## Who it is for
A rental firm at mountain parks lends powered walking aids to hikers. The staff fit a new wearer every few hours, and units get dropped, rained on and sat on.

## Product
A hip-assist exoskeleton, worn at the waist, that helps the thighs swing in turn on stairs and slopes.

## Targets
- Help: 15 N m peak between the thighs, or 60 N on each thigh at 250 mm from the turning axis; 5 N m sustained
- Speed: still helps when the thighs pass each other at 400 degrees/s
- Running time: 4 hours per charge
- Supply: 22.2 V nominal
- Mass: 1.8 kg with batteries
- Volume: 3,000 a year
- Cost to make: at most 3,000 yuan

## Fit and movement
- Waists of 800 to 1,000 mm and thighs of 400 to 500 mm girth, set by hand
- The wearer can sit on a bench with thighs level, without taking it off
- A leg can swing 15 degrees behind upright
- Beside the hips, nothing stands more than 40 mm off the body, so arms swing freely

## Hard use
- Batteries change by hand, without tools, and stay in through a 20 g jolt
- Works in steady rain and mud splashes
- If power or electronics fail, the legs stay free: it must never lock or keep pushing

## Maker
We assemble and test in-house. Local suppliers offer machining, casting, forging, sheet metal, extrusion, moulding, gears, springs, printing, sewn goods and circuit boards.

**Design reasoning**

## What the legs ask for

In walking, one thigh rises while the other presses back, so the two need opposite torques at the same moment. 15 N m at 250 mm is 60 N on each thigh.

An axis across the belly lies 100 to 140 mm ahead of the hip joints, so a lever and its thigh turn about different centres. I take a cuff joint 277 mm down the thigh and 25 mm behind its lever. With the axis 140 mm ahead:

- **Sitting:** the joint ends 137 mm ahead of the axis and 115 mm above it. The lever turns 90 + atan(115/137) + asin(25/179) = 138 degrees, and the cuff tilts 48 degrees on it. With the cuff worn 35 mm higher, the joint ends only 102 mm ahead: 90 + atan(115/102) + asin(25/154) = 148 degrees, and a tilt of 58.
- **Leg 15 degrees back:** the cuff needs about 313 mm of reach along the lever, which swings 14 degrees back.

A stop at 140 degrees would already catch a cuff worn 10 mm higher. The levers therefore get a range of 20 degrees back to 150 forward, and the cuffs must slide.

## One drive that pushes leg against leg

| Choice | Option | Result |
|---|---|---|
| Layout | A drive at each hip | A second drive adds about 0.48 kg and a second motor's price. Each pushes 15 N m into the belt: 300 N up and down a 50 mm band |
| | One drive behind, cables to the thighs | 300 N of cable pull on a 50 mm pulley radius, and sheaths that wear |
| | **One floating drive in front** | Torques cancel between the legs |
| Reduction | One stage, 6:1 | Motor needs 15/(6 × 0.9) = 2.8 N m |
| | **Two stages, 36:1** | 15/(36 × 0.8) = 0.52 N m, and 2,400 rpm at 400 degrees/s |
| | Three stages, 216:1 | 14,400 rpm at 400 degrees/s |
| Lever | Fixed length | 356 mm long even when seated |
| | **Telescopic** | 286 to 356 mm |

The drive's case carries the left lever and its output the right one. The drive turns in two bearings in the frame, its case in the left one and its output in the right one, so both levers swing up together when the wearer sits, without turning the motor. The price is that both legs always get equal and opposite help, and the drive can't lift a wearer from a chair.

## Motor and gears

A frameless motor, 45 mm across with a 20 mm stack, gives 0.55 N m peak and 0.2 N m rated. At 80% efficiency, that makes 15.8 and 5.8 N m at the levers. Its 3,000 rpm at rated torque is 500 degrees/s.

Both stages use a 12-tooth sun, three 24-tooth planets and one shared 60-tooth ring, module 0.6. The six planets are one part, which serves the cost limit. There is no brake, so the legs can drive the gears backwards.

The two 60 N thigh forces act 200 mm apart and turn the drive sideways with 12 N m. Over the 123 mm between the main bearings, that is 98 N on each. A separate spaced pair of 6804 bearings carries the output and keeps this bending out of the gear teeth.

## A frame round a turning drive

Two cheeks hold the main bearings, and a hollow spine over the drive joins them. Each cheek carries a 5 mm arm that bends back behind a battery dock and takes the belt. Lugs on the hubs meet polyurethane buffers on the cheeks at the ends of travel.

## Levers that follow the thigh

A forged elbow leads down to a fore-and-aft splay hinge, 10 degrees in and 30 out. The hinge passes the drive's torque on through two bushes 13.1 mm apart: 15 N m / 13.1 mm = 1,145 N, or 48 MPa on a 6 × 4 mm bush.

Below it, a rail telescopes 70 mm out of a 19 × 16 mm tube. The cuff's carriage slides 135 mm inside the rail. Together they let the cuff run from 125 to 330 mm along the lever. The cuff pulls the rail out, and a spring draws it in. The cuff turns on an 8 mm ball, whose socket is opened on one side for the 58 degree tilt. The lever then dips into a notch in the cuff plate's top edge, cut down to 19 mm above the ball; at 24 mm the plate would strike the tube by 2 mm.

## Batteries beside the hips

Three round 18650 cells in a triangle are about 35 mm deep. With walls, dock, arm and belt, they would stand about 48 mm off the body. Three flat pouch cells stack to 17.4 mm, and the whole side then measures 33.5 mm.

Two three-cell packs in series give 22.2 V and 2.1 Ah, or 47 Wh. A pack hooks under its dock's end bar and swings down under a thumb latch.

## Pieces, materials and processes

| Pieces | Material | Process, and what it asks |
|---|---|---|
| Shells, pack cases | PC-ABS, V0 grade for the packs | Moulded; drafted walls |
| Docks, links, cuff plates | PA6-GF30 | Moulded |
| Cheeks | 7075-T6 | Cut from plate, milled; dowel holes reamed in one set-up |
| Spine, tubes, rails | 6061-T6 | Extruded; constant sections |
| Arms | 5052-H32 | Laser-cut, one bend at 6.5 mm inner radius |
| Elbows | 7075-T6 | Forged, then milled; 4 degree draft |
| Housings | 6061-T6 | Turned; the gear housing's seats bored in one chucking |
| Hubs, output carrier | 7075-T6 | Turned, milled |
| Suns, planets | 16MnCr5 | Hobbed, case-hardened |
| Ring gear | 42CrMo4 | Broached through |
| Carriages, shoes | Acetal | Sawn from profile or bar, then machined |
| Belt, bands, pads | Fabric, foam | Cut flat, sewn or bonded |

At 6,000 elbows a year, forging dies save milling a bend out of solid bar. Cheeks, elbows, knuckles, docks and packs are the same on both sides; only arms, links and belt halves are handed.

The motor kit, bearings, encoder, cells, protection boards, buckles and screws are bought.

## Power into a turning case

The case turns 170 degrees in the frame. An 8 × 0.3 mm ribbon lies round it as a clock spring, with 4.1 to 4.6 turns between spool and drum, so it winds instead of dragging. Four leads from each pack run through the wings to the main board. No cable goes to the cuffs.

A reset turns the motor bridge off. The power key works a latch that needs no firmware, and a watchdog can cut the drive too.

A shorted bridge transistor would still brake the legs through the winding. Two of the three motor phases therefore each run through two more transistors, back to back, which stay closed only while the drive is enabled. They open on a short or a loss of power. The four take 120 of the 1,390 mm² on top of the driver board.

## Assembly and service

1. Bond the main bearings to the hubs, slip the cheeks over them and screw on the elbows.
2. Build the gear head, then the motor; plug in its leads and close the case.
3. Join the cheeks with the spine; add boards, arms and rear shell.
4. Fit the docks and plug in their leads while the front is open; close the front shell.
5. Add packs, belt and levers; zero the sensors.

The leads have plugs and lie in open notches, so the case comes apart without soldering. The pads come off the cuff plates, as they sit on hook-and-loop tape.

## Against the brief

- **15 N m, 60 N:** not shown. 15.8 N m rests on the assumed 80%, and under 15/(0.55 × 36) = 76% the drive falls short; its efficiency must be measured before release.
- **5 N m sustained:** 5.8 N m by the motor's rating, but its 4² × 0.7 = 11 W of heat must leave a case shut in the pod: winding temperature to be worked out, case temperature to be tested.
- **400 degrees/s:** met, 500 at rated torque.
- **4 hours:** missed if 5 N m is held throughout. 47 Wh allows an average of 11.7 W; the winding alone then takes 3.47² × 0.7 = 8.4 W, and the rest moves 5 N m at only 30 degrees/s. The buyer must say what average help a hike needs; then the packs are to be sized for it and the time is to be tested.
- **22.2 V:** met, 6 × 3.7 V.
- **1.8 kg:** missed; the parts add up to an estimated 2.05 kg. The excess outweighs a whole 0.15 kg pack, so small trims won't cure it: will the buyer take 2.05 kg, plus the brake resistor that isn't in that sum yet?
- **Girths:** met, waist 700 to 1,100 mm and thigh 350 to 550.
- **Sitting:** missed. The levers turn far enough, but the sums above set the drive's axis level with the hip joints. A level thigh's top then lies 115 - 12.5 = 102 mm above the axis, and as the thigh is at least 400/π = 127 mm thick, it would have to pass through the elbows and the pod's ends. The pod must be worn above the lap. That height, and the levers' angles and the cuffs' reach from there, are to be worked out before the model that follows can be released, and then tested. With the axis as it is and the cuff 242 mm down the thigh, the lever turns 148 of its 150 degrees, and at the stop it clears the pod by about 10 mm. A cuff worn higher still would meet the stop, so staff set its ball no higher than the lever's gold collar, 246 to 254 mm down, while the wearer stands.
- **Leg 15 degrees back:** missed once the pod sits above the lap. With the axis level with the hip joints it takes 313 of 330 mm and 14 of 20 degrees, but 18 mm higher the reach runs out, and the lap asks for over 102. The rails or the cuff's place must change with that height.
- **40 mm beside the hips:** met, 33.5 mm.
- **Battery change by hand:** met, about 3 to 5 N at the thumb.
- **20 g jolt:** to be tested; a 0.15 kg pack pulls 29 N, about 27 MPa in the latch's tooth if that takes it all.
- **Drops, being sat on:** not shown. 60 N at the belt puts 51 MPa across an arm's screw holes, so it yields (193 MPa) at about 230 N, less than a sitter's weight. It needs more section or a prop, then drop tests.
- **Rain and mud:** to be tested. The pod isn't sealed: it has sound holes and drains, so its boards need varnish.
- **Free legs on failure:** electronics are off by default, and the phase switches open the winding if a bridge transistor shorts. Drag through the gears is to be tested, and so is the switches' opening at full current. The drive also coasts if downhill braking lifts the supply over 28 V, so braking help can vanish with full packs. A brake resistor must burn off that energy; its size and heat are to be worked out. The model that follows doesn't have that resistor, and can't be released until it is in.
- **3,000 a year:** the chosen processes suit it, but our assembly and test hours are still to be worked out.
- **3,000 yuan:** not costed; one motor, shared gears and unhanded parts serve it.

design.py (build123d, millimetres) builds the pieces and their assembly, and ends with product, the parts list, where each made piece names the folder of its shop programs. Its other words: bodies: what moves as one, the first standing still; joins: how the copies of a body hold; joints: a tree, each at 0 in the pose drawn; stops: copies that meet at the end of a range; couples: gears, screws, belts and cables; springs: their two ends; cables: drawn only; order: each copy with the way it comes from, and how far; show: about six seconds of the product at work; stands: false if it is held, hung or bolted down; mounted: what a wall, door or bench holds; slings: cloth or cord fast to two bodies; bends: pressed aside as the other moves; limbs: a latch, tab or flap that bends as part of its piece; yearly: how many are made in a year; spec: the ratings, loads, sizes and flows of such a product; drives: what moves each axis; tools: tool points with their payload; tolerances: datums, sizes and fits that matter, by piece. Part 1 of 4:

FILE: design.py
"""Hip-assist walking exoskeleton: one floating geared motor in a pod on the belt drives two thigh levers against each other."""

import math
from functools import cache

from build123d import *


# ---------------------------------------------------------------- Pose and axes
# The wearer faces -y. Side 1 is his left (+x), side -1 his right.
LEFT, RIGHT = SIDES = (1, -1)
AXIS_HEIGHT = 324.6
POD_LEAN = 17
FLEXION = {LEFT: 0, RIGHT: 58}
SPLAY = {LEFT: -4, RIGHT: -3}
TIP_REACH = {LEFT: 303, RIGHT: 286}
CUFF_REACH = {LEFT: 277, RIGHT: 203}
CUFF_TILT = {LEFT: -9, RIGHT: 9}
HIP_BACK, HIP_FORWARD = 20, 150  # the axis lies 100 to 140 ahead of the hip joints, so sitting turns a lever 120 to 148
SPLAY_IN, SPLAY_OUT = 10, 30
TIP_SHORT, TIP_LONG = TIP_REACH[RIGHT], 356  # the cuff draws the rail out as the leg swings back, and a spring takes it in again
CUFF_TRAVEL, SWIVEL = 135, 25  # with the rail's own travel, a cuff runs from 125 to 330 along its lever
SIT_SWIVEL = 58  # a cuff's top tilts so far toward its lever when the thigh turns 90 and the lever 148
LEVER_X, HINGE_DROP, ELBOW_X = 100, 28, 73

# ---------------------------------------------------------------- Shop standards
EDGE, DRAFT, SLIP, GLUE = 0.3, 1, 0.04, 0.1
PRESS, SEAT = 0.02, 0.006  # interference of a dowel in its hole, and of a bearing on its seat
CLEAR = {2: 2.4, 2.2: 2.6, 2.5: 2.9, 3: 3.4, 4: 4.5, 5: 5.5}
PITCH = {2: 0.4, 2.5: 0.45, 3: 0.5, 4: 0.7, 5: 0.8}
PILOT, BOSS_D = 1.75, 4.6  # for 2.2 mm thread-forming screws
BOARD_T, BOARD_HOLE = 1.6, 2.2


# ---------------------------------------------------------------- Modelling aids
def polar(radius, angle):
    return radius * math.cos(math.radians(angle)), radius * math.sin(math.radians(angle))


def bolt_circle(diameter, count, start=0):
    return [polar(diameter / 2, start + 360 * k / count) for k in range(count)]


def stepped(start, *steps, bore=False, edge=EDGE):
    """(diameter, z) corners of a stepped shaft or bore; each step is (diameter, z of its end). Outer corners are chamfered."""
    points, way = [], 1 if bore else -1
    for k, (d, end) in enumerate(steps):
        before, after = (steps[i][0] if 0 <= i < len(steps) else None for i in (k - 1, k + 1))
        free = [d > 0 and (other is None or way * (other - d) > 2 * edge) for other in (before, after)]
        points += [(d + 2 * way * edge, start), (d, start + edge)] if free[0] else [(d, start)]
        points += [(d, end - edge), (d + 2 * way * edge, end)] if free[1] else [(d, end)]
        start = end
    return points


def half_section(outside, inside=None):
    """The half section of a turned piece, to be revolved about Z."""
    inside = inside or [(0, outside[0][1]), (0, outside[-1][1])]
    with BuildSketch(Plane.XZ) as section:
        Polygon(*[(d / 2, z) for d, z in (*outside, *reversed(inside))], align=None)
    return section.sketch


def outline(*corners):
    """A flat face through corners (x, y) or (x, y, radius)."""
    with BuildSketch() as face:
        points = [c[:2] for c in corners]
        area = sum(a[0] * b[1] - b[0] * a[1] for a, b in zip(points, points[1:] + points[:1]))
        Polygon(*(points if area > 0 else points[::-1]), align=None)
        for x, y, radius in (c for c in corners if len(c) > 2):
            fillet(face.vertices().sort_by_distance((x, y, 0))[0], radius)
    return face.sketch


def rounded(width, height, radius):
    with BuildSketch() as face:
        RectangleRounded(width, height, radius)
    return face.sketch


def prism(face, amount, **how):
    """An extrusion that is kept aside, to be added or cut later."""
    return extrude(face, amount, mode=Mode.PRIVATE, **how)


def block(x, y, z, draft=0):
    """A block between the pairs x, y and z."""
    face = Plane.XY.offset(z[0]) * Pos(sum(x) / 2, sum(y) / 2) * Face.make_rect(x[1] - x[0], y[1] - y[0])
    return Solid.extrude_taper(face, (0, 0, z[1] - z[0]), draft) if draft else Solid.extrude(face, (0, 0, z[1] - z[0]))


def post(plane, d, height, draft=DRAFT):
    """A round boss or core pin, d across on the plane and growing by its draft along the plane's z."""
    return Solid.make_cone(d / 2, d / 2 + height * math.tan(math.radians(draft)), height, plane)


def drilled(plane, d, depth, bore=None, bore_depth=0, point=140):
    """A hole d across that runs depth along the plane's z; its tap or drill size goes on to bore_depth and ends in the drill's point."""
    bore, bore_depth = bore or d, bore_depth or depth
    side = [(d, 0), (d, depth), *([(bore, depth), (bore, bore_depth)] if bore < d else []), (0, bore_depth + bore / 2 * math.tan(math.radians(90 - point / 2)))]
    rim = Wire.make_polygon([(0, 0, 0), *[(across / 2, 0, z) for across, z in side]])
    return plane * Solid.revolve(Face(rim), 360, Axis.Z)


def tapped(plane, size, depth):
    """A blind metric thread."""
    return drilled(plane, size, depth, size - PITCH[size], depth + 3 * PITCH[size])


def radial(diameter, z, angle):
    """A plane on a cylinder's skin whose z points at the axis."""
    return Plane(origin=(*polar(diameter / 2, angle), z), x_dir=(0, 0, 1), z_dir=(*polar(-1, angle), 0))


def down(x, y, z):
    return Plane(origin=(x, y, z), x_dir=(1, 0, 0), z_dir=(0, 0, -1))


def aft(x, y, z):
    return Plane(origin=(x, y, z), x_dir=(1, 0, 0), z_dir=(0, 1, 0))


def fore(x, y, z):
    """A plane that looks forward; its x and y are the product's x and z."""
    return Plane(origin=(x, y, z), x_dir=(1, 0, 0), z_dir=(0, -1, 0))


def k_factor(radius, thick):
    """Where the unstretched fibre of a bend lies."""
    return 0.38 if radius <= thick else 0.43 if radius <= 3 * thick else 0.5


def stretches(steps, thick):
    """Follows a flat strip along x through its steps: a length, or a bend (angle, inner radius[, slant of its line]).
    Gives (step, start, end, frames) for each; the frames lie on the strip's underside, x along it."""
    here, run = Location(), 0
    for step in steps:
        if isinstance(step, tuple):
            angle, radius, slant = (*step, 0)[:3]
            arc, line = math.radians(abs(angle)) * (radius + k_factor(radius, thick) * thick), Vector(*polar(1, 90 - slant))
            axis = Axis((0, 0, radius + thick if angle > 0 else -radius), line)
            centre, drift = Pos(axis.position), line * arc * math.tan(math.radians(slant))
            frames = [here * Pos(drift * k / 8) * centre * Location((0, 0, 0), line, -angle * k / 8) * centre.inverse() for k in range(9)]
            length = arc / math.cos(math.radians(slant))
        else:
            frames, length = [here, here * Pos(step, 0, 0)], step
        yield step, run, run + length, frames
        here, run = frames[-1], run + length


def strip_length(steps, thick):
    return list(stretches(steps, thick))[-1][2]


def folded(blank, steps, thick):
    """The solids of a flat blank folded by steps. The blank's edges run straight through its bends."""
    parts, solids = list(stretches(steps, thick)), []
    lean = [math.tan(math.radians((*step, 0)[2])) if isinstance(step, tuple) else 0 for step in steps]
    box = blank.bounding_box()
    low, high = box.min.Y - 1, box.max.Y + 1
    for k, (step, start, end, frames) in enumerate(parts):
        if isinstance(step, tuple):
            cut = (blank & Pos((start + end) / 2, (low + high) / 2) * Face.make_rect(0.01, high - low)).bounding_box()
            section = Face(Wire.make_polygon([(y * lean[k], y, z) for y, z in ((cut.min.Y, 0), (cut.max.Y, 0), (cut.max.Y, thick), (cut.min.Y, thick))]))
            if lean[k]:
                solids.append(Solid.make_loft([(frame * section).outer_wire() for frame in frames]))
            else:
                solids.append(frames[0] * Solid.revolve(section, abs(step[0]), Axis((0, 0, step[1] + thick if step[0] > 0 else -step[1]), (0, -step[0], 0))))
        else:
            first, last = lean[k - 1] if k else 0, lean[k + 1] if k + 1 < len(steps) else 0
            start_cut, end_cut = start - 200 * (k == 0), end + 200 * (k + 1 == len(steps))
            zone = Face(Wire.make_polygon([(start_cut + low * first, low), (end_cut + low * last, low), (end_cut + high * last, high), (start_cut + high * first, high)]))
            solids += [frames[0] * Pos(-start, 0, 0) * Solid.extrude(face, (0, 0, thick)) for face in (blank & zone).faces()]
    return solids


def steps_through(points, thick):
    """Steps of a strip whose middle runs through points (u, v) and, with an inner radius, (u, v, radius); it folds up where it turns left."""
    legs = [Vector(b[0] - a[0], b[1] - a[1]) for a, b in zip(points, points[1:])]
    turns = [math.degrees(math.atan2(a.cross(b).Z, a.dot(b))) for a, b in zip(legs, legs[1:])]
    cuts = [0, *[(p[2] + thick / 2) * math.tan(math.radians(abs(turn) / 2)) for p, turn in zip(points[1:], turns)], 0]
    steps = []
    for k, leg in enumerate(legs):
        steps += [leg.length - cuts[k] - cuts[k + 1], *([(turns[k], points[k + 1][2])] if k < len(turns) else [])]
    return steps


def both_ways(half, middle):
    """Steps of a symmetric strip, from those between one end and the middle step."""
    return [*half, middle, *reversed(half)]


# ---------------------------------------------------------------- Pod shells
# Pod frame: x along the drive, z up the leaning wings; the shells part at y = 0.
# The top seam has a tongue, a groove, a sponge cord and two screws, the keys are sealed, and foam shuts the wings. The bottom seam and the sound holes, which lie beyond the board's ends, let water out.
WALL, POD_END = 2, 72
#            x  bottom top  front crest  rear crest  fullness above the front crest
POD_ROWS = [(0, -32, 42, 32, 0, 32, 0, 0.55),
            (20, -33, 44, 32, 0, 32, 0, 0.52),
            (40, -35, 52, 33, 1, 32, 2, 0.42),
            (57, -36, 61, 33, 3, 32, 4, 0.36),
            (70, -32, 68, 30, 10, 30, 9, 0.38),
            (81, -8, 74, 20, 38, 24, 26, 0.55),
            (91, 27, 80, 13, 62, 19, 50, 0.75),
            (101, 45, 86, 9, 72, 16, 62, 0.85),
            (112, 54, 92, 6, 80, 15, 70, 0.85)]
WING_UNDERSIDE = [(POD_END, 23), (80, 25), (112, 60)]
WING_TIP, WING_TIP_SLANT = (97, 67), 22
HUB_HOLE = 32
COVER_T, COVER_PEG, PEG_D = 1.6, (45, 12), 3
COVER_EDGE = [(0, 28), (25, 30), (45, 37), (56, 43), (61, 38), (59, 15), (61, -8), (62, -23), (53, -27), (32, -13), (0, -7)]
PAD_SIZE, PAD_T = (112, 44, 16), 5
VENT_D, VENT_PITCH, VENT_START, VENT_SLANT, VENT_ROWS = 1.2, 2.4, (62.2, 14), 85, (*[3] * 7, 5, 5, 4)
POWER_KEY, POWER_KEY_Y, POWER_KEY_T, LAMP_AT, LAMP_D, LAMP_L = (16, 15), -7.8, 0.8, (22, -2.8), 3, 7.6
PLUNGER_HOLE, TOP_HOLE_Z = 9, 35
SEAM_END, SEAM_RIM, GROOVE, GROOVE_DEPTH, TONGUE_PLAY, TONGUE_H, CORD_D = 90.5, 4.1, (1.1, 3.1), 2.1, 0.2, 1, 1.5  # rim and groove: depths under the skin
RIM_DRAFT, SEAM_TAB, SEAM_PILOT = 0.5, (5.4, 8.5, 5.8), 2  # tab: wide, reach, thick
SEAM_SCREW, SEAM_SCREW_AT, SEAM_SINK = (2.5, 8, 5), (53, -6), 5.4
DRAIN_X, DRAIN_D = 50, 2.5
KEY_AT, KEY_SLANT, KEY_SIZE, KEY_SQUEEZE = (80, 55), 35, (19, 9), 0.25
FOOT_SCREW_Z, ROOT_SCREW, TIP_SCREW = -26, (71, 56), (80.5, 42)
WELL_FLOOR, WELL_WALL = 1.5, 1.4


def pod_section(row, side, inset):
    """One half of the pod's section at a row: side -1 is the front. inset is (bottom, top, depth)."""
    x, bottom, top, front, front_crest, rear, rear_crest, full = row
    depth, crest, full = (front, front_crest, full) if side < 0 else (rear, rear_crest, 0.62)
    bottom, top, depth = bottom + inset[0], top - inset[1], depth - inset[2]
    quarters = []
    for rim, k in ((bottom, 0.58), (top, full)):
        lean = (crest - rim) * 0.03
        quarters.append(Edge.make_bezier((x, 0, rim), (x, side * depth * k, rim + lean), (x, side * depth, crest + (rim - crest) * max(k, 0.4)), (x, side * depth, crest)))
    points = [quarters[0] @ (k / 5) for k in range(5)] + [quarters[1] @ (1 - k / 7) for k in range(8)]
    ways = [(quarters[0] % 0) * quarters[0].length / 5, (quarters[1] % 0) * -quarters[1].length / 7]
    return Edge.make_spline(points, ways, parameters=list(range(13)), scale=False)


@cache
def pod_loft(side, wall=0):
    """The front (-1) or rear (1) half of the pod's skin, or what lies wall inside it."""
    wires = []
    for k, row in enumerate(POD_ROWS):
        before, after = POD_ROWS[abs(k - 1)], POD_ROWS[min(k + 1, len(POD_ROWS) - 1)]
        steep = [min(math.hypot(1, (after[i] - before[i]) / (after[0] - before[0])), 2) if k else 1 for i in (1, 2, 3 if side < 0 else 5)]
        for x in {row[0], -row[0]}:
            curve = pod_section((x, *row[1:]), side, [wall * s for s in steep])
            wires.append((x, Wire([curve, Edge.make_line(curve @ 1, curve @ 0)])))
    return Solid.make_loft([wire for _, wire in sorted(wires, key=lambda w: w[0])])


def tip_plane(side=LEFT, gap=0):
    """The end face of a wing; z points out of it."""
    way = polar(1, WING_TIP_SLANT)
    return Plane(origin=(side * WING_TIP[0], 0, WING_TIP[1]), x_dir=(0, 1, 0), z_dir=(side * way[0], 0, way[1])).offset(gap)


def wing_ends(side, wall=0):
    """The wings' drafted end faces, or what lies wall inside them."""
    return [Plane(origin=tip.origin, z_dir=tip.z_dir + Vector(0, side * math.tan(math.radians(DRAFT)), 0)) for tip in (tip_plane(end, -wall) for end in SIDES)]


def elbow_room(side, wall=0):
    """What is cut from the skin, on both ends, so that the elbows can swing under the wings."""
    cutters = []
    for end in SIDES:
        wires = []
        for y in (-2, 40):
            back, lift = wall + y * math.tan(math.radians(2 * DRAFT)), wall + y * math.tan(math.radians(6 * DRAFT))
            (x0, z0), (x1, z1), (x2, z2) = WING_UNDERSIDE
            corners = [(x0 - back, -60), (x0 - back, z0 + lift), (x1 - lift / 2, z1 + lift), (x2 - lift / 2, z2 + lift), (130, z2 + lift), (130, -60)]
            wires.append(Wire.make_polygon([(end * x, side * y, z) for x, z in corners]))
        cutters.append(Solid.make_loft(wires, ruled=True))
    return cutters


@cache
def pod_skin(side):
    with BuildPart() as skin:
        add(pod_loft(side))
        add(elbow_room(side), mode=Mode.SUBTRACT)
        for plane in wing_ends(side):
            split(bisect_by=plane, keep=Keep.BOTTOM)
    return skin.part


@cache
def pod_room(side, wall=WALL):
    """The front shell's wings are closed at their ends, and back the seals; the rear shell's are open for the arms."""
    with BuildPart() as room:
        add(pod_loft(side, wall))
        add(elbow_room(side, wall), mode=Mode.SUBTRACT)
        for plane in wing_ends(side, wall) if side < 0 else ():
            split(bisect_by=plane, keep=Keep.BOTTOM)
    return room.part


def key_plane(end, y):
    """Forward from a wing key's middle; x runs up the wing."""
    return Plane(origin=(end * KEY_AT[0], y, KEY_AT[1]), x_dir=(end * polar(1, KEY_SLANT)[0], 0, polar(1, KEY_SLANT)[1]), z_dir=(0, -1, 0))


def front_windows():
    """Key windows, sound holes and peg holes, all drawn along y."""
    tools = []
    for end in SIDES:
        tools.append(prism(key_plane(end, -2) * rounded(KEY_SIZE[0] - 2 * KEY_SQUEEZE, KEY_SIZE[1] - 2 * KEY_SQUEEZE, 1.6), 24))
        for row, count in enumerate(VENT_ROWS):
            x, z = polar(row * VENT_PITCH, VENT_SLANT)
            tools += [Solid.make_cylinder(VENT_D / 2, 30, fore(end * (VENT_START[0] + x + column * VENT_PITCH), -10, VENT_START[1] + z)) for column in range(count)]
        tools.append(Solid.make_cylinder(PEG_D / 2 + GLUE, 20, fore(end * COVER_PEG[0], -20, COVER_PEG[1])))
    return tools


def top_holes():
    """For the power key's plunger and the light pipe."""
    return [Solid.make_cylinder(d / 2, 15, Plane(origin=(*at, TOP_HOLE_Z))) for d, at in ((PLUNGER_HOLE, (0, POWER_KEY_Y)), (LAMP_D + GLUE, LAMP_AT))]


def rim_holes(grow=0):
    """The hubs pass between the shells, and water drains out below."""
    return [*[Solid.make_cylinder(HUB_HOLE / 2 + grow, 8, Plane.YZ.offset(end * POD_END - 4)) for end in SIDES], *[Solid.make_cylinder(DRAIN_D / 2 + grow, 8, down(end * DRAIN_X, 0, -31)) for end in SIDES]]


@cache
def seam_stations():
    """Points of the top seam from wing to wing, each with the way into the pod."""
    top = max(pod_loft(1).edges().filter_by(lambda edge: abs((edge @ 0).X + (edge @ 1).X) < 0.01), key=lambda edge: (edge @ 0.5).Z)
    start = min((k / 1000 for k in range(500)), key=lambda t: abs(abs((top @ t).X) - SEAM_END))
    return [(top @ t, Vector(0, -(top % t).X, 0).cross(top % t).normalized() * -1) for t in (start + (1 - 2 * start) * k / 24 for k in range(25))]


def seam_line(depth, y, short=0):
    """The top seam, moved depth under the skin and to y, and shortened at both ends."""
    return Edge.make_spline([at + way * depth + Vector(0, y, 0) for at, way in seam_stations()]).trim(short / 200, 1 - short / 200)


def seam_band(*sections):
    """A strip along the top seam, between two sections (y, outer depth, inner depth, shortening)."""
    wires = []
    for y, outer, inner, short in sections:
        a, b = seam_line(outer, y, short), seam_line(inner, y, short)
        wires.append(Wire([a, Edge.make_line(a @ 1, b @ 1), b, Edge.make_line(b @ 0, a @ 0)]))
    return Solid.make_loft(wires, ruled=True)


def seam_rim(side):
    return seam_band((-side, -1, SEAM_RIM, 0.3), (15 * side, -1, SEAM_RIM + RIM_DRAFT, 0)) & pod_loft(side, WALL / 2)


def seam_tabs():
    """They reach from the rear shell under the front shell's rim, and take the screws that keep the seam shut."""
    wide, reach, thick = SEAM_TAB
    under = lambda y: SEAM_RIM + RIM_DRAFT * (1 - y) / 16 + 0.03
    nose = seam_band((-reach, under(-reach), SEAM_RIM + thick, 0), (0, under(0), SEAM_RIM + thick + 0.2, 0))
    root = seam_band((0, GROOVE[1] + 0.5, SEAM_RIM + thick + 0.2, 0), (25, GROOVE[1] + 0.5, SEAM_RIM + thick + 0.7, 0))
    starts = [Plane(origin=(plane.origin.X, -reach, plane.origin.Z), x_dir=(plane.z_dir.X, 0, plane.z_dir.Z), z_dir=(0, 1, 0)) for plane in seam_screws()]
    sides = [prism(start * Face.make_rect(30, wide), 35, taper=-DRAFT / 2) for start in starts]
    return [band & between & room for between in sides for band, room in ((root, pod_loft(1, WALL / 2)), (nose, pod_loft(-1, WALL + 0.03)))]


@cache
def seam_screws():
    """Planes on the wings' upper flanks that look into the pod."""
    skin = max(pod_loft(-1).faces(), key=lambda face: face.area)
    spots = [skin.find_intersection_points(Axis((end * SEAM_SCREW_AT[0], SEAM_SCREW_AT[1], 100), (0, 0, -1)))[0] for end in SIDES]
    return [Plane(origin=at, z_dir=normal * -math.copysign(1, normal.Z)) for at, normal in spots]


def seam_holes(side):
    return [(plane, SEAM_SCREW[0], 4.5, "sunk") if side < 0 else (plane.offset(2), SEAM_PILOT, 8, "plain") for plane in seam_screws()]


def seam_groove(grow=0):
    return seam_band(*[(y, GROOVE[0] - grow, GROOVE[1] + grow, 1 - grow) for y in (-1, GROOVE_DEPTH + grow)])


def shell_screws():
    """(x, z, y of the frame's front face, y of its rear face) where thread-forming screws draw the shells onto the frame."""
    return [(end * x, z, *faces) for end in SIDES for x, z, faces in ((CHEEK_X + CHEEK_T / 2, FOOT_SCREW_Z, (-FOOT_W / 2, FOOT_W / 2)), (*TIP_SCREW, (ARM_Y, ARM_Y + ARM_T)))]


def moulded_front_shell():
    with BuildPart() as shell:
        add(pod_skin(-1))
        add(pod_room(-1), mode=Mode.SUBTRACT)
        inside = pod_loft(-1, WALL / 2).fuse(Solid.make_box(240, 10, 120, Plane(origin=(-120, 0, -40))))
        for x, z, face, _ in shell_screws():
            add(post(fore(x, face, z), BOSS_D, 30, DRAFT / 2) & inside)
            add(post(fore(x, face, z), PILOT + 0.05, 11, -DRAFT / 2), mode=Mode.SUBTRACT)
        add(seam_rim(-1))
        add(seam_band(*[(y, GROOVE[0] + TONGUE_PLAY, GROOVE[1] - TONGUE_PLAY, 1 + TONGUE_PLAY) for y in (-0.5, TONGUE_H)]))
        add([*rim_holes(), *top_holes(), *front_windows()], mode=Mode.SUBTRACT)
    return shell.part


def make_front_shell():
    with BuildPart() as shell:
        add(moulded_front_shell())
        for plane, size, depth, _ in seam_holes(-1):
            add([Solid.make_cylinder(CLEAR[size] / 2, depth, plane), post(plane.offset(-1), SEAM_SINK + 2, SEAM_SINK / 2, -45)], mode=Mode.SUBTRACT)
    return shell.part


def rear_wells():
    """(x, z, y of the seat, head diameter, screw size) of the rear shell's screws."""
    return [(x, z, face, 4.8, 2.2) for x, z, _, face in shell_screws()] + [(end * ROOT_SCREW[0], ROOT_SCREW[1], ARM_Y + ARM_T, 6.2, 3) for end in SIDES]


def arm_notches():
    """The arms leave through the back of the wing tips."""
    return [prism(aft(0, ARM_Y - 2, 0) * outline(*[(end * x, -z) for x, z in ((91.5, 43.8), (115, 43.8), (115, 78), (89, 78))]), 20, taper=-DRAFT) for end in SIDES]


def moulded_rear_shell():
    with BuildPart() as shell:
        add(pod_skin(1))
        add(pod_room(1), mode=Mode.SUBTRACT)
        add([seam_rim(1), *seam_tabs()])
        for x, z, face, head, size in rear_wells():
            add(post(aft(x, face, z), head + 2 * WELL_WALL, 30, DRAFT / 2) & pod_loft(1, WALL / 2))
        for x, z, face, head, size in rear_wells():
            add([post(aft(x, face + WELL_FLOOR, z), head, 30, DRAFT / 2), Solid.make_cylinder(CLEAR[size] / 2, 3, aft(x, face - 1, z))], mode=Mode.SUBTRACT)
        add([*rim_holes(), *arm_notches(), seam_groove()], mode=Mode.SUBTRACT)
    return shell.part


def make_rear_shell():
    with BuildPart() as shell:
        add(moulded_rear_shell())
        add(cross_holes(seam_holes(1)), mode=Mode.SUBTRACT)
    return shell.part


def cover_prism():
    """The face cover's waisted outline, drawn forward."""
    with BuildSketch(Plane.XZ.offset(5)) as face:
        with BuildLine():
            Spline(*COVER_EDGE, *[(-x, z) for x, z in COVER_EDGE[-2:0:-1]], periodic=True)
        make_face()
    return prism(face.sketch, 40, dir=(0, -1, 0))


def cover_pegs():
    return [post(fore(end * COVER_PEG[0], -29, COVER_PEG[1]), PEG_D - 0.1, 8) & pod_loft(-1, -COVER_T / 2) for end in SIDES]


def make_face_cover():
    with BuildPart() as cover:
        add(pod_loft(-1, -GLUE - COVER_T))
        add(cover_prism(), mode=Mode.INTERSECT)
        add(pod_loft(-1, -GLUE), mode=Mode.SUBTRACT)
        add(cover_pegs())
    return cover.part


def pad_prism():
    return prism(aft(0, 5, 2) * rounded(*PAD_SIZE), 40, taper=DRAFT)


def make_belly_pad():
    with BuildPart() as pad:
        add(pod_loft(1, -GLUE - PAD_T))
        add(pad_prism(), mode=Mode.INTERSECT)
        add(pod_loft(1, -GLUE), mode=Mode.SUBTRACT)
    return pad.part


# ---------------------------------------------------------------- Frame
MAIN_BEARING, OUTPUT_BEARING, ROTOR_BEARING, TAIL_BEARING = (30, 37, 4), (20, 32, 7), (5, 11, 5), (4, 9, 4)  # 6706, 6804, 685, 684
# Both cheeks lie the same way round. The right bearing is bonded in the short seat and locates the drive; the left one slides in the long seat, and stands FLOAT off the rib.
# Both inner rings are bonded on their journals with retaining compound: aluminium shrinks out of a pressed steel ring in the cold.
JOURNAL_D = MAIN_BEARING[0] - SLIP / 2
CHEEK_X, CHEEK_T, CHEEK_R, CHEEK_RIB_D, FLOAT = 59.5, 9.5, 22, 34.6, 0.7
CHEEK_SEAT_D, CHEEK_SEATS, SEAL_GRIP = MAIN_BEARING[1] + SLIP / 2, (MAIN_BEARING[2] + FLOAT, MAIN_BEARING[2]), 0.1
FOOT_W, FOOT_END, EAR_FRONT, EAR_TOP, EAR_SLOPE = 9, 29, -7, 55.5, (46, 1.5)  # the ear's front slopes back under the key board
# The spine is a hollow crescent over the drive; its milled ends are screwed and dowelled to the cheeks' milled faces. A step's 6.2 N m at peak twists it 0.33 degrees, which turns the bearings 5 minutes out of line.
SPINE_R, SPINE_TOP, SPINE_ARC, HORN_R, SPINE_EDGE = 27, 33, 47, 32.3, [(20.6, 27.3, 12), (14.5, 33, 3)]  # arc: degrees each way from the top; edge: y, z, radius
SPINE_WALL, SPINE_DECK, SPINE_WEB, VOID_ARC, DIE_R = 1.3, 1.7, 5, 33, 0.6
SPINE_SCREW_AT, SPINE_SCREW_L, SPINE_DOWEL_AT, SPINE_DOWEL = (7.5, 29.5), 16, (30.2, 40), (3, 14)  # screw: y, z; dowel: radius, degrees from the top
# An arm stands on its cheek's ledge, and two M4 hold it to the ear. 60 N at the belt bends it by 51 MPa across their holes.
ARM_Y, ARM_T, ARM_BEND_R, ARM_SCREW, ARM_SCREWS_Z = 6, 5, 6.5, (4, 10), (38.5, 48)
STOP_R, LUG_W, LUG_END, LUG_HUB_D, LUG_ROOT_R = 22.5, 7, 24, 34, 3
BUFFER_D, BUFFER_L, STOP_PIN = 8, 2.7, (4, 12)
STOP_WALL = 2.5
LUG_ANGLE = (HIP_FORWARD - HIP_BACK) / 2 - POD_LEAN
STOP_ANGLE = (HIP_FORWARD + HIP_BACK) / 2 + math.degrees(math.asin((LUG_W + BUFFER_D) / 2 / STOP_R))
STOP_PINS = [polar(STOP_R, way * STOP_ANGLE) for way in SIDES]


def from_top(radius, angle):
    """A point of the frame's sections, where x points down and y back."""
    return polar(radius, 180 - angle)


SPINE_SCREWS = [(-SPINE_SCREW_AT[1], way * SPINE_SCREW_AT[0]) for way in SIDES]
SPINE_DOWELS = [from_top(SPINE_DOWEL_AT[0], way * SPINE_DOWEL_AT[1]) for way in SIDES]
CHEEK_WINDOW_D, CHEEK_WINDOWS = 7, [from_top(25, way * 28) for way in SIDES]


def spine_fan():
    """All from the drive's axis out to the spine's back."""
    side = [(*from_top(HORN_R, SPINE_ARC), DIE_R), *[(-z, y, radius) for y, z, radius in SPINE_EDGE]]
    return outline((0, 0), *side, *[(x, -y, radius) for x, y, radius in side[::-1]])


def cheek_outline():
    """x points down, away from the ear."""
    with BuildSketch() as face:
        Circle(CHEEK_R)
        add(outline((0, -FOOT_W / 2), (FOOT_END, -FOOT_W / 2, 1), (FOOT_END, FOOT_W / 2, 1), (0, FOOT_W / 2)))
        add(spine_fan())
        add(outline((0, EAR_FRONT), (-EAR_SLOPE[0], EAR_FRONT, 2), (-EAR_TOP, EAR_SLOPE[1], 2), (-EAR_TOP, ARM_Y), (0, ARM_Y)))
        with Locations(*STOP_PINS):
            Circle(STOP_PIN[0] / 2 + STOP_WALL)
    return face.sketch


def cheek_cross_holes():
    """(plane, screw size, depth, kind) of the holes that a jig drills in the cheek's edge."""
    middle = CHEEK_T / 2
    return [(aft(-FOOT_SCREW_Z, -FOOT_W / 2, middle), 2.2, FOOT_W, "clear"), *[(fore(-z, ARM_Y, middle), ARM_SCREW[0], ARM_SCREW[1] - ARM_T + 1.2, "blind") for z in ARM_SCREWS_Z]]


def hole_size(size, kind):
    return CLEAR[size] if kind == "clear" else size - PRESS * (kind in ("tight", "dowel"))


def cross_holes(holes):
    """Cutters for (plane, size, depth, kind): "clear" for a screw, "through" or "blind" threads, "pin" or "tight" for a dowel, or "plain"; "dowel" and "well" are tight and plain holes that end blind."""
    return [tapped(plane, size, depth) if kind == "blind" else drilled(plane, hole_size(size, kind), depth, point=118) if kind in ("dowel", "well")
            else Solid.make_cylinder(hole_size(size, kind) / 2, depth + 1, plane.offset(-0.5)) for plane, size, depth, kind in holes]


def make_cheek():
    with BuildPart() as cheek:
        extrude(cheek_outline(), CHEEK_T)
        for plane, depth in zip((down(0, 0, 0), Plane.XY.offset(CHEEK_T)), CHEEK_SEATS):
            with Locations(plane):
                CounterBoreHole(CHEEK_RIB_D / 2, CHEEK_SEAT_D / 2, depth)
        chamfer(cheek.edges().filter_by(lambda edge: edge.is_closed and not EDGE < edge.center().Z < CHEEK_T - EDGE), EDGE)
        for places, d in ((STOP_PINS, STOP_PIN[0] - PRESS), (SPINE_DOWELS, SPINE_DOWEL[0] - PRESS), (SPINE_SCREWS, CLEAR[3]), (CHEEK_WINDOWS, CHEEK_WINDOW_D)):
            with Locations(*places):
                Hole(d / 2)
        add(cross_holes(cheek_cross_holes()), mode=Mode.SUBTRACT)
    return cheek.part


MAIN_BOARD, BOARD_LIFT = (108, 24, 2), 1
MAIN_BOARD_SCREWS = [(-41, -1), (-13, -7.5), (13, -7.5), (41, -1)]
SPINE_THREAD, SPINE_DOWEL_DEPTH, SPINE_DOWEL_SEAT = SPINE_SCREW_L - CHEEK_T + 1, SPINE_DOWEL[1] - CHEEK_T + 1, SPINE_DOWEL[0] + SLIP / 2


def spine_section():
    """Three cells; the two webs between them and the two solid horns take the screws and dowels."""
    web_in, web_out = (SPINE_SCREW_AT[0] + way * SPINE_WEB / 2 for way in (-1, 1))
    with BuildSketch() as cells:
        add(spine_fan())
        offset(amount=-SPINE_WALL)
        add(outline((0, 0), *[from_top(2 * HORN_R, way * VOID_ARC) for way in SIDES]), mode=Mode.INTERSECT)
        Circle(SPINE_R + SPINE_WALL, mode=Mode.SUBTRACT)
        with GridLocations(0, web_in + web_out, 1, 2):
            Rectangle(4 * HORN_R, SPINE_WEB, mode=Mode.SUBTRACT)
        with Locations((-SPINE_TOP, 0)):
            Rectangle(2 * SPINE_DECK, 2 * web_out, mode=Mode.SUBTRACT)
        fillet(cells.vertices().filter_by(lambda v: min(abs(abs(v.Y) - y) for y in (web_in, web_out, -v.X * math.tan(math.radians(VOID_ARC)))) < 0.001), DIE_R)
    with BuildSketch() as section:
        add(spine_fan())
        Circle(SPINE_R, mode=Mode.SUBTRACT)
        fillet(section.vertices().group_by(Axis.X)[-1], DIE_R)
        add(cells.sketch, mode=Mode.SUBTRACT)
    return section.sketch


def spine_holes():
    """Threads for the main board in its deck, and for the ribbon's clamp in its rear horn."""
    return [*[(Plane(origin=(-SPINE_TOP, y, x), z_dir=(1, 0, 0)), 2, *((3.2, "blind") if abs(y) == SPINE_SCREW_AT[0] else (SPINE_DECK, "through"))) for x, y in MAIN_BOARD_SCREWS],
            *[(Plane(origin=CLAMP_SEAT.from_local_coords(at), z_dir=-CLAMP_SEAT.z_dir), 2, CLAMP_SCREW_L - CLAMP[2] + 0.8, "blind") for at in CLAMP_SCREWS]]


def make_spine():
    with BuildPart() as spine:
        extrude(spine_section(), CHEEK_X, both=True)
        for end in SIDES:
            add([tapped(Plane(origin=(*at, end * CHEEK_X), z_dir=(0, 0, -end)), 3, SPINE_THREAD) for at in SPINE_SCREWS], mode=Mode.SUBTRACT)
            add([drilled(Plane(origin=(*at, end * CHEEK_X), z_dir=(0, 0, -end)), SPINE_DOWEL_SEAT, SPINE_DOWEL_DEPTH) for at in SPINE_DOWELS], mode=Mode.SUBTRACT)
        add(cross_holes(spine_holes()), mode=Mode.SUBTRACT)
    return spine.part


def make_buffer():
    with BuildPart() as buffer:
        Cylinder(BUFFER_D / 2, BUFFER_L, align=(Align.CENTER, Align.CENTER, Align.MIN))
        Hole((STOP_PIN[0] + SLIP) / 2)
    return buffer.part


# ---------------------------------------------------------------- Drive
# Two planetary stages of 6 to 1 run in grease. Turned pieces are built along z, which lies along the product's x; the stations below are on that axis.
MODULE, PRESSURE_ANGLE, SHIFT, BACKLASH = 0.6, 20, 0.3, 0.04
SUN_TEETH, PLANET_TEETH, RING_TEETH, PLANETS = 12, 24, 60, 3
STAGE_RATIO = 1 + RING_TEETH / SUN_TEETH
PLANET_CIRCLE = MODULE * (SUN_TEETH + PLANET_TEETH)
PLANET_W, PLANET_BORE, PLANET_PIN, SHIM_T, END_PLAY = 7, 7.01, (4, 11.8), 0.3, 0.1  # bore G6 on a needle roller of 0 to -0.002: the cages have 0.005 to 0.02 of play
PIN_DEPTH, SUN_LEAD, PLANET_LEAD, PLANET_BORE_LEAD, RING_LEAD = 4.7, 0.8, 0.5, 0.2, 0.8  # pins end 0.3 inside their planets; the teeth are chamfered to find each other
RING_D, RING_BORE, RING_L, RING_RELIEF, RING_PIN = 42, 35, 20, (37.6, 7.6, 12.4), (3, 4)
HUB_L, HUB_PILOT, HUB_CIRCLE, HUB_SEAT, HUB_DOWEL = 21, (14, 3), 22, 14, (3, 8)
SHAFT_CIRCLE, SHAFT_DOWEL, SPACER_L, LIP_T = 13, (4, 10), 3, 1
MAGNET_RING = (32, 38, 2)
STATOR, WINDING_L, ROTOR_D = (45, 25, 20), 3.5, 24  # frameless kit: outside, bore, stack
GEAR_HOUSING_D, NOSE_D, MOTOR_HOUSING_D, MOTOR_BORE = 46, 37, 49, 46
CARRIER_D, OUTPUT_PLATE_T, FIRST_CARRIER_T, THRUST_T, SPIGOT_L, REAR_PLATE_T = 31, 7, PIN_DEPTH, 0.5, 6, 6
DRIVER_D, DRIVER_LIFT, DRIVER_CIRCLE, DRIVER_FLAT, ROTOR_MAGNET = 43, 6, 36, 18.2, (6, 2.5)
HUB_END = HUB_L - ELBOW_X
GEAR_HOUSING_X = HUB_END - LIP_T
BEARINGS_END = HUB_END + 2 * OUTPUT_BEARING[2] + SPACER_L
RING_X = BEARINGS_END + 3 + OUTPUT_PLATE_T
FIRST_CARRIER_X = RING_X + 2 * SHIM_T + END_PLAY + PLANET_W
MOTOR_X = RING_X + RING_L + THRUST_T
STATOR_X = MOTOR_X + 11.5
REAR_PLATE_X = STATOR_X + STATOR[2] + WINDING_L + 1
DRIVER_X = REAR_PLATE_X + REAR_PLATE_T + DRIVER_LIFT
CAP_LIP, CAP_L = 17.5, 24.5
JOURNAL_L = ELBOW_X - CHEEK_X
LUG_FROM, LUG_TO = JOURNAL_L + 0.6, JOURNAL_L + 3.2
HUB_SCREWS, HUB_DOWELS = bolt_circle(HUB_CIRCLE, 6, 30), bolt_circle(HUB_CIRCLE, 2)
SHAFT_DOWELS, PLANET_PINS = bolt_circle(SHAFT_CIRCLE, 3), bolt_circle(PLANET_CIRCLE, PLANETS)
CASE_SCREWS, RING_PINS, HEAD_ANGLE, WINDOW_ANGLE, PHASE_ANGLE = range(30, 360, 60), range(60, 360, 120), 60, 120, 240
# Dowels stand in each spigot and enter slots of the other rim: they carry the torque. They and the rear plate's screws are spaced unevenly, so that the case goes together one way only.
CASE_DOWELS, CASE_DOWEL, PLATE_SCREWS = (120, 180, 300), (3, 6), (75, 180, 315)
GEAR_SCREW_X, PLATE_SCREW_X, CAP_SCREW_X = MOTOR_X + SPIGOT_L / 2, REAR_PLATE_X + REAR_PLATE_T / 2, ELBOW_X - CAP_LIP - 4
RING_PIN_X, HEAD_X, NOTCH_X, NOTCH_W, GROMMET_L = RING_X + RING_L / 2, GEAR_HOUSING_X + 3.5, ELBOW_X - CAP_L - 4, 10, 4
DRIVER_SCREW_ANGLES, WINDOW_CIRCLE, CABLE_HOLE_D, LEAD_SLIT = (30, 150, 292), 28, 12, 3  # the third screw stands beside the phase socket
DRIVER_SCREWS, PLATE_WINDOWS = [polar(DRIVER_CIRCLE / 2, angle) for angle in DRIVER_SCREW_ANGLES], bolt_circle(WINDOW_CIRCLE, 3, WINDOW_ANGLE)


def gear_outline(teeth, shift, thinner, tip_d, root_d):
    """Involute teeth, the first of them centred on x."""
    pitch, angle = MODULE * teeth / 2, math.radians(PRESSURE_ANGLE)
    base, involute = pitch * math.cos(angle), lambda a: math.tan(a) - a
    on_pitch = (MODULE * (math.pi / 2 + 2 * shift * math.tan(angle)) - thinner) / 2 / pitch
    half = lambda r: math.degrees(on_pitch + involute(angle) - involute(math.acos(min(base / r, 1))))
    foot, tip, root, step = max(base, root_d / 2), tip_d / 2, root_d / 2, 360 / teeth
    with BuildSketch() as face:
        with BuildLine():
            for at in (k * step for k in range(teeth)):
                for way in SIDES:
                    ThreePointArc(*[polar(r, at + way * half(r)) for r in (foot, (foot + tip) / 2, tip)])
                    if foot > root:
                        Line(polar(root, at + way * half(foot)), polar(foot, at + way * half(foot)))
                Line(polar(tip, at - half(tip)), polar(tip, at + half(tip)))
                Line(polar(root, at + half(foot)), polar(root, at + step - half(foot)))
        make_face()
    return face.sketch


def tip_diameter(teeth, shift):
    return MODULE * (teeth + 2 + 2 * shift)


def spur_outline(teeth, shift):
    return gear_outline(teeth, shift, BACKLASH, tip_diameter(teeth, shift), MODULE * (teeth - 2.5 + 2 * shift))


def ring_space():
    """The room inside the ring gear's teeth."""
    return Rot(0, 0, 180 / RING_TEETH) * gear_outline(RING_TEETH, -SHIFT, -BACKLASH, MODULE * (RING_TEETH + 2.5 - 2 * SHIFT), RING_BORE)


def chamfered_teeth(teeth, shift, length, lead):
    """The ends of a gear's teeth, and room round them."""
    tip = tip_diameter(teeth, shift)
    return half_section(stepped(0, (tip + 0.2, length), edge=lead + 0.1))


def make_planet():
    with BuildPart() as planet:
        extrude(spur_outline(PLANET_TEETH, -SHIFT), PLANET_W)
        revolve(chamfered_teeth(PLANET_TEETH, -SHIFT, PLANET_W, PLANET_LEAD), Axis.Z, mode=Mode.INTERSECT)
        revolve(half_section(stepped(0, (PLANET_BORE, PLANET_W), bore=True, edge=PLANET_BORE_LEAD)), Axis.Z, mode=Mode.SUBTRACT)
    return planet.part


SUN_L = PLANET_W + SHIM_T + END_PLAY + FIRST_CARRIER_T


def make_sun():
    """The second stage's sun; its teeth are also its spline in the first carrier."""
    with BuildPart() as sun:
        extrude(spur_outline(SUN_TEETH, SHIFT), SUN_L)
        revolve(chamfered_teeth(SUN_TEETH, SHIFT, SUN_L, SUN_LEAD), Axis.Z, mode=Mode.INTERSECT)
    return sun.part


def sun_socket():
    return gear_outline(SUN_TEETH, SHIFT, BACKLASH - SLIP, tip_diameter(SUN_TEETH, SHIFT) + 0.2, MODULE * (SUN_TEETH - 2.5 + 2 * SHIFT) + 0.44)


FIRST_CARRIER_OUTSIDE = stepped(0, (CARRIER_D - 2, FIRST_CARRIER_T))


def make_first_carrier():
    with BuildPart() as carrier:
        revolve(half_section(FIRST_CARRIER_OUTSIDE), Axis.Z)
        extrude(sun_socket(), FIRST_CARRIER_T, mode=Mode.SUBTRACT)
        with Locations(*PLANET_PINS):
            Hole((PLANET_PIN[0] - PRESS) / 2)
    return carrier.part


PINION_L, ROTOR_SHAFT_X = 6.9, MOTOR_X - 7.6
HOLDER_L = 6
ROTOR_SHAFT_L = REAR_PLATE_X + TAIL_BEARING[2] + HOLDER_L - ROTOR_MAGNET[1] - ROTOR_SHAFT_X
# The shaft steps down toward its tail, so that nothing passes over a seat that isn't its own: the 685 is pressed on, the rotor slips on and is bonded, and the 684 is pressed on.
ROTOR_NECK, ROTOR_BORE, BOND = (6, MOTOR_X - ROTOR_SHAFT_X), 5, 0.03
ROTOR_SEATS = [(ROTOR_BEARING[0] + SEAT, ROTOR_NECK[1] + ROTOR_BEARING[2]), (ROTOR_BORE - BOND, REAR_PLATE_X - ROTOR_SHAFT_X), (TAIL_BEARING[0] + 0.004, ROTOR_SHAFT_L)]
ROTOR_SHAFT_OUTSIDE = [(ROTOR_NECK[0], PINION_L), *stepped(PINION_L, ROTOR_NECK, *ROTOR_SEATS, edge=0.1)[2:]]


def make_rotor_shaft():
    """The first stage's sun is cut on it."""
    with BuildPart() as shaft:
        extrude(spur_outline(SUN_TEETH, SHIFT), PINION_L)
        revolve(chamfered_teeth(SUN_TEETH, SHIFT, 2 * PINION_L, SUN_LEAD), Axis.Z, mode=Mode.INTERSECT)
        revolve(half_section(ROTOR_SHAFT_OUTSIDE), Axis.Z)
    return shaft.part


RING_OUTSIDE = stepped(0, (RING_D - SLIP / 2, RING_L))
RING_INSIDE = stepped(0, (RING_BORE, RING_L), bore=True, edge=RING_LEAD)


def ring_holes():
    return [(radial(RING_D, RING_L / 2, angle), RING_PIN[0] + 0.1, 3, "plain") for angle in RING_PINS]


def make_ring_gear():
    with BuildPart() as ring:
        revolve(half_section(RING_OUTSIDE, RING_INSIDE), Axis.Z)
        extrude(ring_space(), RING_L, mode=Mode.SUBTRACT)
        with BuildSketch(Plane.XY.offset(RING_RELIEF[1])):
            Circle(RING_RELIEF[0] / 2)
        extrude(amount=RING_RELIEF[2] - RING_RELIEF[1], mode=Mode.SUBTRACT)
        add(cross_holes(ring_holes()), mode=Mode.SUBTRACT)
    return ring.part


THRUST_PLATE, STAGE_WASHER = (RING_D - 0.3, 9.4), (30, 9)


def thrust_blank(outside, bore):
    with BuildSketch() as blank:
        Circle(outside / 2)
        Circle(bore / 2, mode=Mode.SUBTRACT)
    return blank.sketch


def make_thrust_plate():
    with BuildPart() as plate:
        extrude(thrust_blank(*THRUST_PLATE), THRUST_T)
    return plate.part


def make_stage_washer():
    """The first carrier's thrust face, between it and the output planets; the sun centres it."""
    with BuildPart() as washer:
        extrude(thrust_blank(*STAGE_WASHER), SHIM_T)
    return washer.part


# Its rib centres the inner spacer in the outer one until the shaft is through.
INNER_SPACER = stepped(0, (23.5, 0.8), (28.2, SPACER_L - 0.8), (23.5, SPACER_L), edge=0.2), stepped(0, (OUTPUT_BEARING[0] + 0.2, SPACER_L), bore=True, edge=0.3)
OUTER_SPACER = stepped(0, (OUTPUT_BEARING[1] - 0.2, SPACER_L), edge=0.2), stepped(0, (28.5, SPACER_L), bore=True, edge=0.2)


def make_inner_spacer():
    with BuildPart() as spacer:
        revolve(half_section(*INNER_SPACER), Axis.Z)
    return spacer.part


def make_outer_spacer():
    with BuildPart() as spacer:
        revolve(half_section(*OUTER_SPACER), Axis.Z)
    return spacer.part


GEAR_HOUSING_L = MOTOR_X + SPIGOT_L - GEAR_HOUSING_X
CIRCLIP, CIRCLIP_LAND, CIRCLIP_RING = (33.7, 1.3), 2.6, (2.4, 1.14)  # groove and land of DIN 472, 32 x 1.2; ring: wide, thick
CIRCLIP_Z, NOSE_L = BEARINGS_END - GEAR_HOUSING_X, 18.5
GEAR_HOUSING = (stepped(0, (NOSE_D, NOSE_L), (RING_BORE + 6, RING_X - GEAR_HOUSING_X - 2), (GEAR_HOUSING_D, GEAR_HOUSING_L)),
                stepped(0, (28, LIP_T), (OUTPUT_BEARING[1] - SEAT, CIRCLIP_Z + CIRCLIP[1] + CIRCLIP_LAND + EDGE), (RING_BORE + 2, RING_X - GEAR_HOUSING_X), (RING_D, GEAR_HOUSING_L), bore=True))


def rim_slots(rim, end, width, angles):
    """(angle, width, z of the floor, z of the rim) of slots in a housing's rim."""
    return [(angle, width, end, rim) for angle in angles]


def slot_cutters(slots):
    return [Rot(0, 0, angle) * Solid.make_box(10, width, rim - floor + 1, Plane(origin=(RING_BORE / 2, -width / 2, floor))) for angle, width, floor, rim in slots]


DOWEL_SLOT_W = CASE_DOWEL[0] + SLIP / 2
GEAR_SLOTS = rim_slots(GEAR_HOUSING_L, GEAR_SCREW_X - GEAR_HOUSING_X - 2, DOWEL_SLOT_W, CASE_DOWELS)


def gear_housing_holes():
    wall = (GEAR_HOUSING_D - RING_D) / 2
    return [*[(radial(GEAR_HOUSING_D, GEAR_SCREW_X - GEAR_HOUSING_X, angle), 3, wall, "clear") for angle in CASE_SCREWS],
            *[(radial(GEAR_HOUSING_D, RING_PIN_X - GEAR_HOUSING_X, angle), RING_PIN[0], wall, "tight") for angle in RING_PINS],
            (radial(NOSE_D, HEAD_X - GEAR_HOUSING_X, HEAD_ANGLE), 2, (NOSE_D - OUTPUT_BEARING[1]) / 2, "through")]


def make_gear_housing():
    with BuildPart() as housing:
        revolve(half_section(*GEAR_HOUSING), Axis.Z)
        with BuildSketch(Plane.XY.offset(CIRCLIP_Z)):
            Circle(CIRCLIP[0] / 2)
        extrude(amount=CIRCLIP[1], mode=Mode.SUBTRACT)
        add([*cross_holes(gear_housing_holes()), *slot_cutters(GEAR_SLOTS)], mode=Mode.SUBTRACT)
    return housing.part


MOTOR_HOUSING_L, MOTOR_FLOOR = ELBOW_X - CAP_LIP - MOTOR_X, SPIGOT_L + 1.4
FLOOR_POCKET, FLOOR_POCKETS = (8.5, 5.4), bolt_circle(23, len(CASE_SCREWS))  # across, deep; they lighten the floor between the screws
MOTOR_HOUSING = (stepped(0, (RING_D - SLIP, SPIGOT_L), (MOTOR_HOUSING_D, MOTOR_HOUSING_L)),
                 [*stepped(0, (ROTOR_BEARING[1] - SEAT, ROTOR_BEARING[2]), (9, MOTOR_FLOOR), bore=True, edge=0.2)[:-2], (9, MOTOR_FLOOR), (STATOR[0] - 1.5, MOTOR_FLOOR),
                  *stepped(MOTOR_FLOOR, (STATOR[0] - 1.5, STATOR_X - MOTOR_X), (STATOR[0] + SLIP, REAR_PLATE_X - MOTOR_X), (MOTOR_BORE, MOTOR_HOUSING_L), bore=True, edge=0.2)[2:]])

# The leads are laid into two notches of the rim with their plugs on; the end cap's spigot shuts the notches.
MOTOR_SLOTS = [*rim_slots(MOTOR_HOUSING_L, CAP_SCREW_X - MOTOR_X - 2, DOWEL_SLOT_W, CASE_DOWELS), *rim_slots(MOTOR_HOUSING_L, NOTCH_X - MOTOR_X, NOTCH_W, (0, HEAD_ANGLE))]


def motor_housing_holes():
    wall = (MOTOR_HOUSING_D - MOTOR_BORE) / 2
    return [*[(radial(RING_D - SLIP, GEAR_SCREW_X - MOTOR_X, angle), 3, 5, "blind") for angle in CASE_SCREWS],
            *[(radial(MOTOR_HOUSING_D, PLATE_SCREW_X - MOTOR_X, angle), 3, wall, "clear") for angle in PLATE_SCREWS],
            *[(radial(MOTOR_HOUSING_D, CAP_SCREW_X - MOTOR_X, angle), 3, wall, "clear") for angle in CASE_SCREWS],
            *[(radial(RING_D - SLIP, GEAR_SCREW_X - MOTOR_X, angle), CASE_DOWEL[0], CASE_DOWEL[1] - 1.9, "dowel") for angle in CASE_DOWELS]]


def make_motor_housing():
    with BuildPart() as housing:
        revolve(half_section(*MOTOR_HOUSING), Axis.Z)
        with Locations(*[(x, y, MOTOR_FLOOR) for x, y in FLOOR_POCKETS]):
            Hole(FLOOR_POCKET[0] / 2, FLOOR_POCKET[1])
        add([*cross_holes(motor_housing_holes()), *slot_cutters(MOTOR_SLOTS)], mode=Mode.SUBTRACT)
    return housing.part


# The front bearing locates the rotor; the tail bearing's outer ring slides in the plate, 1 short of the lip.
REAR_PLATE = stepped(0, (MOTOR_BORE - SLIP, REAR_PLATE_T), edge=0.2), stepped(0, (TAIL_BEARING[1] + SLIP / 4, TAIL_BEARING[2] + 1), (7.5, REAR_PLATE_T), bore=True, edge=0.2)


def rear_plate_holes():
    return [(radial(MOTOR_BORE - SLIP, REAR_PLATE_T / 2, angle), 3, 5.5, "blind") for angle in PLATE_SCREWS]


def make_rear_plate():
    """The motor's leads are laid into one window through a slit, with their plug on."""
    with BuildPart() as plate:
        revolve(half_section(*REAR_PLATE), Axis.Z)
        with Locations(*PLATE_WINDOWS):
            Hole(CABLE_HOLE_D / 2)
        add(slot_cutters([(WINDOW_ANGLE, LEAD_SLIT, 0, REAR_PLATE_T)]), mode=Mode.SUBTRACT)
        with Locations(*DRIVER_SCREWS):
            Hole(2 / 2)
        add(cross_holes(rear_plate_holes()), mode=Mode.SUBTRACT)
    return plate.part


HOLDER_BORE, MAGNET_SEAT = TAIL_BEARING[0] + 0.05, ROTOR_MAGNET[0] + 0.05
MAGNET_HOLDER = (stepped(0, (5.7, 2.6), (8, HOLDER_L), edge=0.2),
                 [(HOLDER_BORE, 0), *[(d, HOLDER_L - ROTOR_MAGNET[1]) for d in (HOLDER_BORE, MAGNET_SEAT)], (MAGNET_SEAT, HOLDER_L)])


def make_magnet_holder():
    with BuildPart() as holder:
        revolve(half_section(*MAGNET_HOLDER), Axis.Z)
    return holder.part


OUTPUT_CARRIER_X = HUB_END + END_PLAY
OUTPUT_CARRIER_L = RING_X - OUTPUT_CARRIER_X
OUTPUT_CARRIER = (stepped(0, (OUTPUT_BEARING[0] + SEAT, BEARINGS_END - OUTPUT_CARRIER_X), (23.6, OUTPUT_CARRIER_L - OUTPUT_PLATE_T), (CARRIER_D, OUTPUT_CARRIER_L)),
                  stepped(0, (CLEAR[5], OUTPUT_CARRIER_L - OUTPUT_PLATE_T), (9.5, OUTPUT_CARRIER_L), bore=True))
DOWEL_DEPTH, HUB_DOWEL_DEPTH, DOWEL_SEAT, DOWEL_LEAD = 5.7, 4.7, SHAFT_DOWEL[0] + PRESS / 2, 0.4


def make_output_carrier():
    with BuildPart() as carrier:
        revolve(half_section(*OUTPUT_CARRIER), Axis.Z)
        with Locations(*[(x, y, OUTPUT_CARRIER_L) for x, y in PLANET_PINS]):
            Hole((PLANET_PIN[0] - PRESS) / 2, PIN_DEPTH)  # the flat floor sets the pins' height
        add([drilled(Plane(origin=(x, y, 0)), DOWEL_SEAT, DOWEL_DEPTH) for x, y in SHAFT_DOWELS], mode=Mode.SUBTRACT)
        with Locations(*[down(x, y, 0) for x, y in SHAFT_DOWELS]):
            CounterSinkHole(DOWEL_SEAT / 2, DOWEL_SEAT / 2 + DOWEL_LEAD, depth=1, counter_sink_angle=90)
    return carrier.part


JOURNAL = ((HUB_PILOT[0] - SLIP, 0), (JOURNAL_D, JOURNAL_L), (32, LUG_FROM))
OUTPUT_HUB_OUTSIDE = stepped(-HUB_PILOT[1], *JOURNAL, (2 * LUG_END + 1, LUG_TO), (MAGNET_RING[0] - SLIP, HUB_L - 2), (23.6, HUB_L))
END_CAP = (stepped(-HUB_PILOT[1], *JOURNAL, (MOTOR_HOUSING_D, CAP_LIP), (MOTOR_BORE - SLIP, CAP_L)), stepped(-HUB_PILOT[1], (10, HUB_SEAT), (28.5, CAP_L - 5), (37, CAP_L), bore=True))
HEAD_BORE, CENTRE_THREAD, HUB_DOWEL_SEAT = 6, 13, HUB_DOWEL[0] + SLIP / 2


def lug_outline(angle):
    """The stop lug on its hub."""
    with BuildSketch() as face:
        Circle(LUG_HUB_D / 2)
        with Locations(Rot(0, 0, angle)):
            Rectangle(LUG_END, LUG_W, align=(Align.MIN, Align.CENTER))
        fillet(face.vertices().filter_by(lambda v: abs(math.hypot(v.X, v.Y) - LUG_HUB_D / 2) < 0.01 and abs(abs(Vector(v).dot(Vector(*polar(1, angle + 90)))) - LUG_W / 2) < 0.01), LUG_ROOT_R)
    return face.sketch


def beside_lug(angle, start):
    with BuildPart() as waste:
        with BuildSketch(Plane.XY.offset(start)):
            Circle(MOTOR_HOUSING_D)
            add(lug_outline(angle), mode=Mode.SUBTRACT)
        extrude(amount=LUG_TO - start)
    return waste.part


def flange_holes(length):
    """Six M3 from inside and two dowels, on a 22 circle."""
    return [*[Solid.make_cylinder(d / 2, length - z + 1, Plane(origin=(x, y, z))) for x, y in HUB_SCREWS for d, z in ((CLEAR[3], -1), (HEAD_BORE, HUB_SEAT))],
            *[drilled(Plane(origin=(x, y, 0)), HUB_DOWEL_SEAT, HUB_DOWEL_DEPTH) for x, y in HUB_DOWELS]]


def make_output_hub():
    with BuildPart() as hub:
        revolve(half_section(OUTPUT_HUB_OUTSIDE), Axis.Z)
        add(beside_lug(LUG_ANGLE, LUG_FROM), mode=Mode.SUBTRACT)
        add(flange_holes(HUB_L), mode=Mode.SUBTRACT)
        add([drilled(down(x, y, HUB_L), SHAFT_DOWEL[0] - PRESS, DOWEL_DEPTH) for x, y in SHAFT_DOWELS], mode=Mode.SUBTRACT)
        add(drilled(down(0, 0, HUB_L), 5, CENTRE_THREAD, 5 - PITCH[5], HUB_L + HUB_PILOT[1]), mode=Mode.SUBTRACT)
    return hub.part


def end_cap_holes():
    return [(radial(MOTOR_BORE - SLIP, ELBOW_X - CAP_SCREW_X, -LUG_ANGLE - angle), 3, 5, kind) for angles, kind in ((CASE_SCREWS, "through"), (CASE_DOWELS, "tight")) for angle in angles]


def make_end_cap():
    with BuildPart() as cap:
        revolve(half_section(*END_CAP), Axis.Z)
        add(beside_lug(-LUG_ANGLE, LUG_FROM), mode=Mode.SUBTRACT)
        add(flange_holes(CAP_L), mode=Mode.SUBTRACT)
        add(cross_holes(end_cap_holes()), mode=Mode.SUBTRACT)
    return cap.part


# ---------------------------------------------------------------- Clock spring
# The drive's flat cable lies in a spiral between a spool on the gear housing's nose and a drum. The spool's flange covers the drum's rim and the drum's floor the spool's end, so no gap faces the ribbon's edges.
RIBBON, SPOOL_R, DRUM_R, DRUM_WALL, RUNNING = (8, 0.3), 20.5, 25.3, 1.2, 0.5
DRUM_X, DRUM_FLOOR, DRUM_HOLE_R, DRUM_SLIT, DRUM_RIB_ANGLE = HEAD_X + 2.9, 1, 20.1, 2.5, 25
RIBBON_Z = DRUM_FLOOR + 0.2 + RIBBON[0] / 2
FLANGE_R, FLANGE_Z, SPOOL_START, SPOOL_END = 26.4, 2 * RIBBON_Z - DRUM_FLOOR, DRUM_FLOOR + RUNNING, GEAR_HOUSING_X + NOSE_L - DRUM_X
DRUM_L, RIBBON_X = FLANGE_Z - RUNNING, DRUM_X + RIBBON_Z
# The ribbon leaves along an ear of the drum. A clamp holds that ear to the spine's rear horn, and its pad, squeezed by a fifth, grips the ribbon.
CLAMP, CLAMP_R, CLAMP_SCREWS, CLAMP_SCREW_L, CLAMP_PAD = (4.2, 20, 4), 29.3, [(0, way * 7.7) for way in SIDES], 8, (4, 8.4, 1)
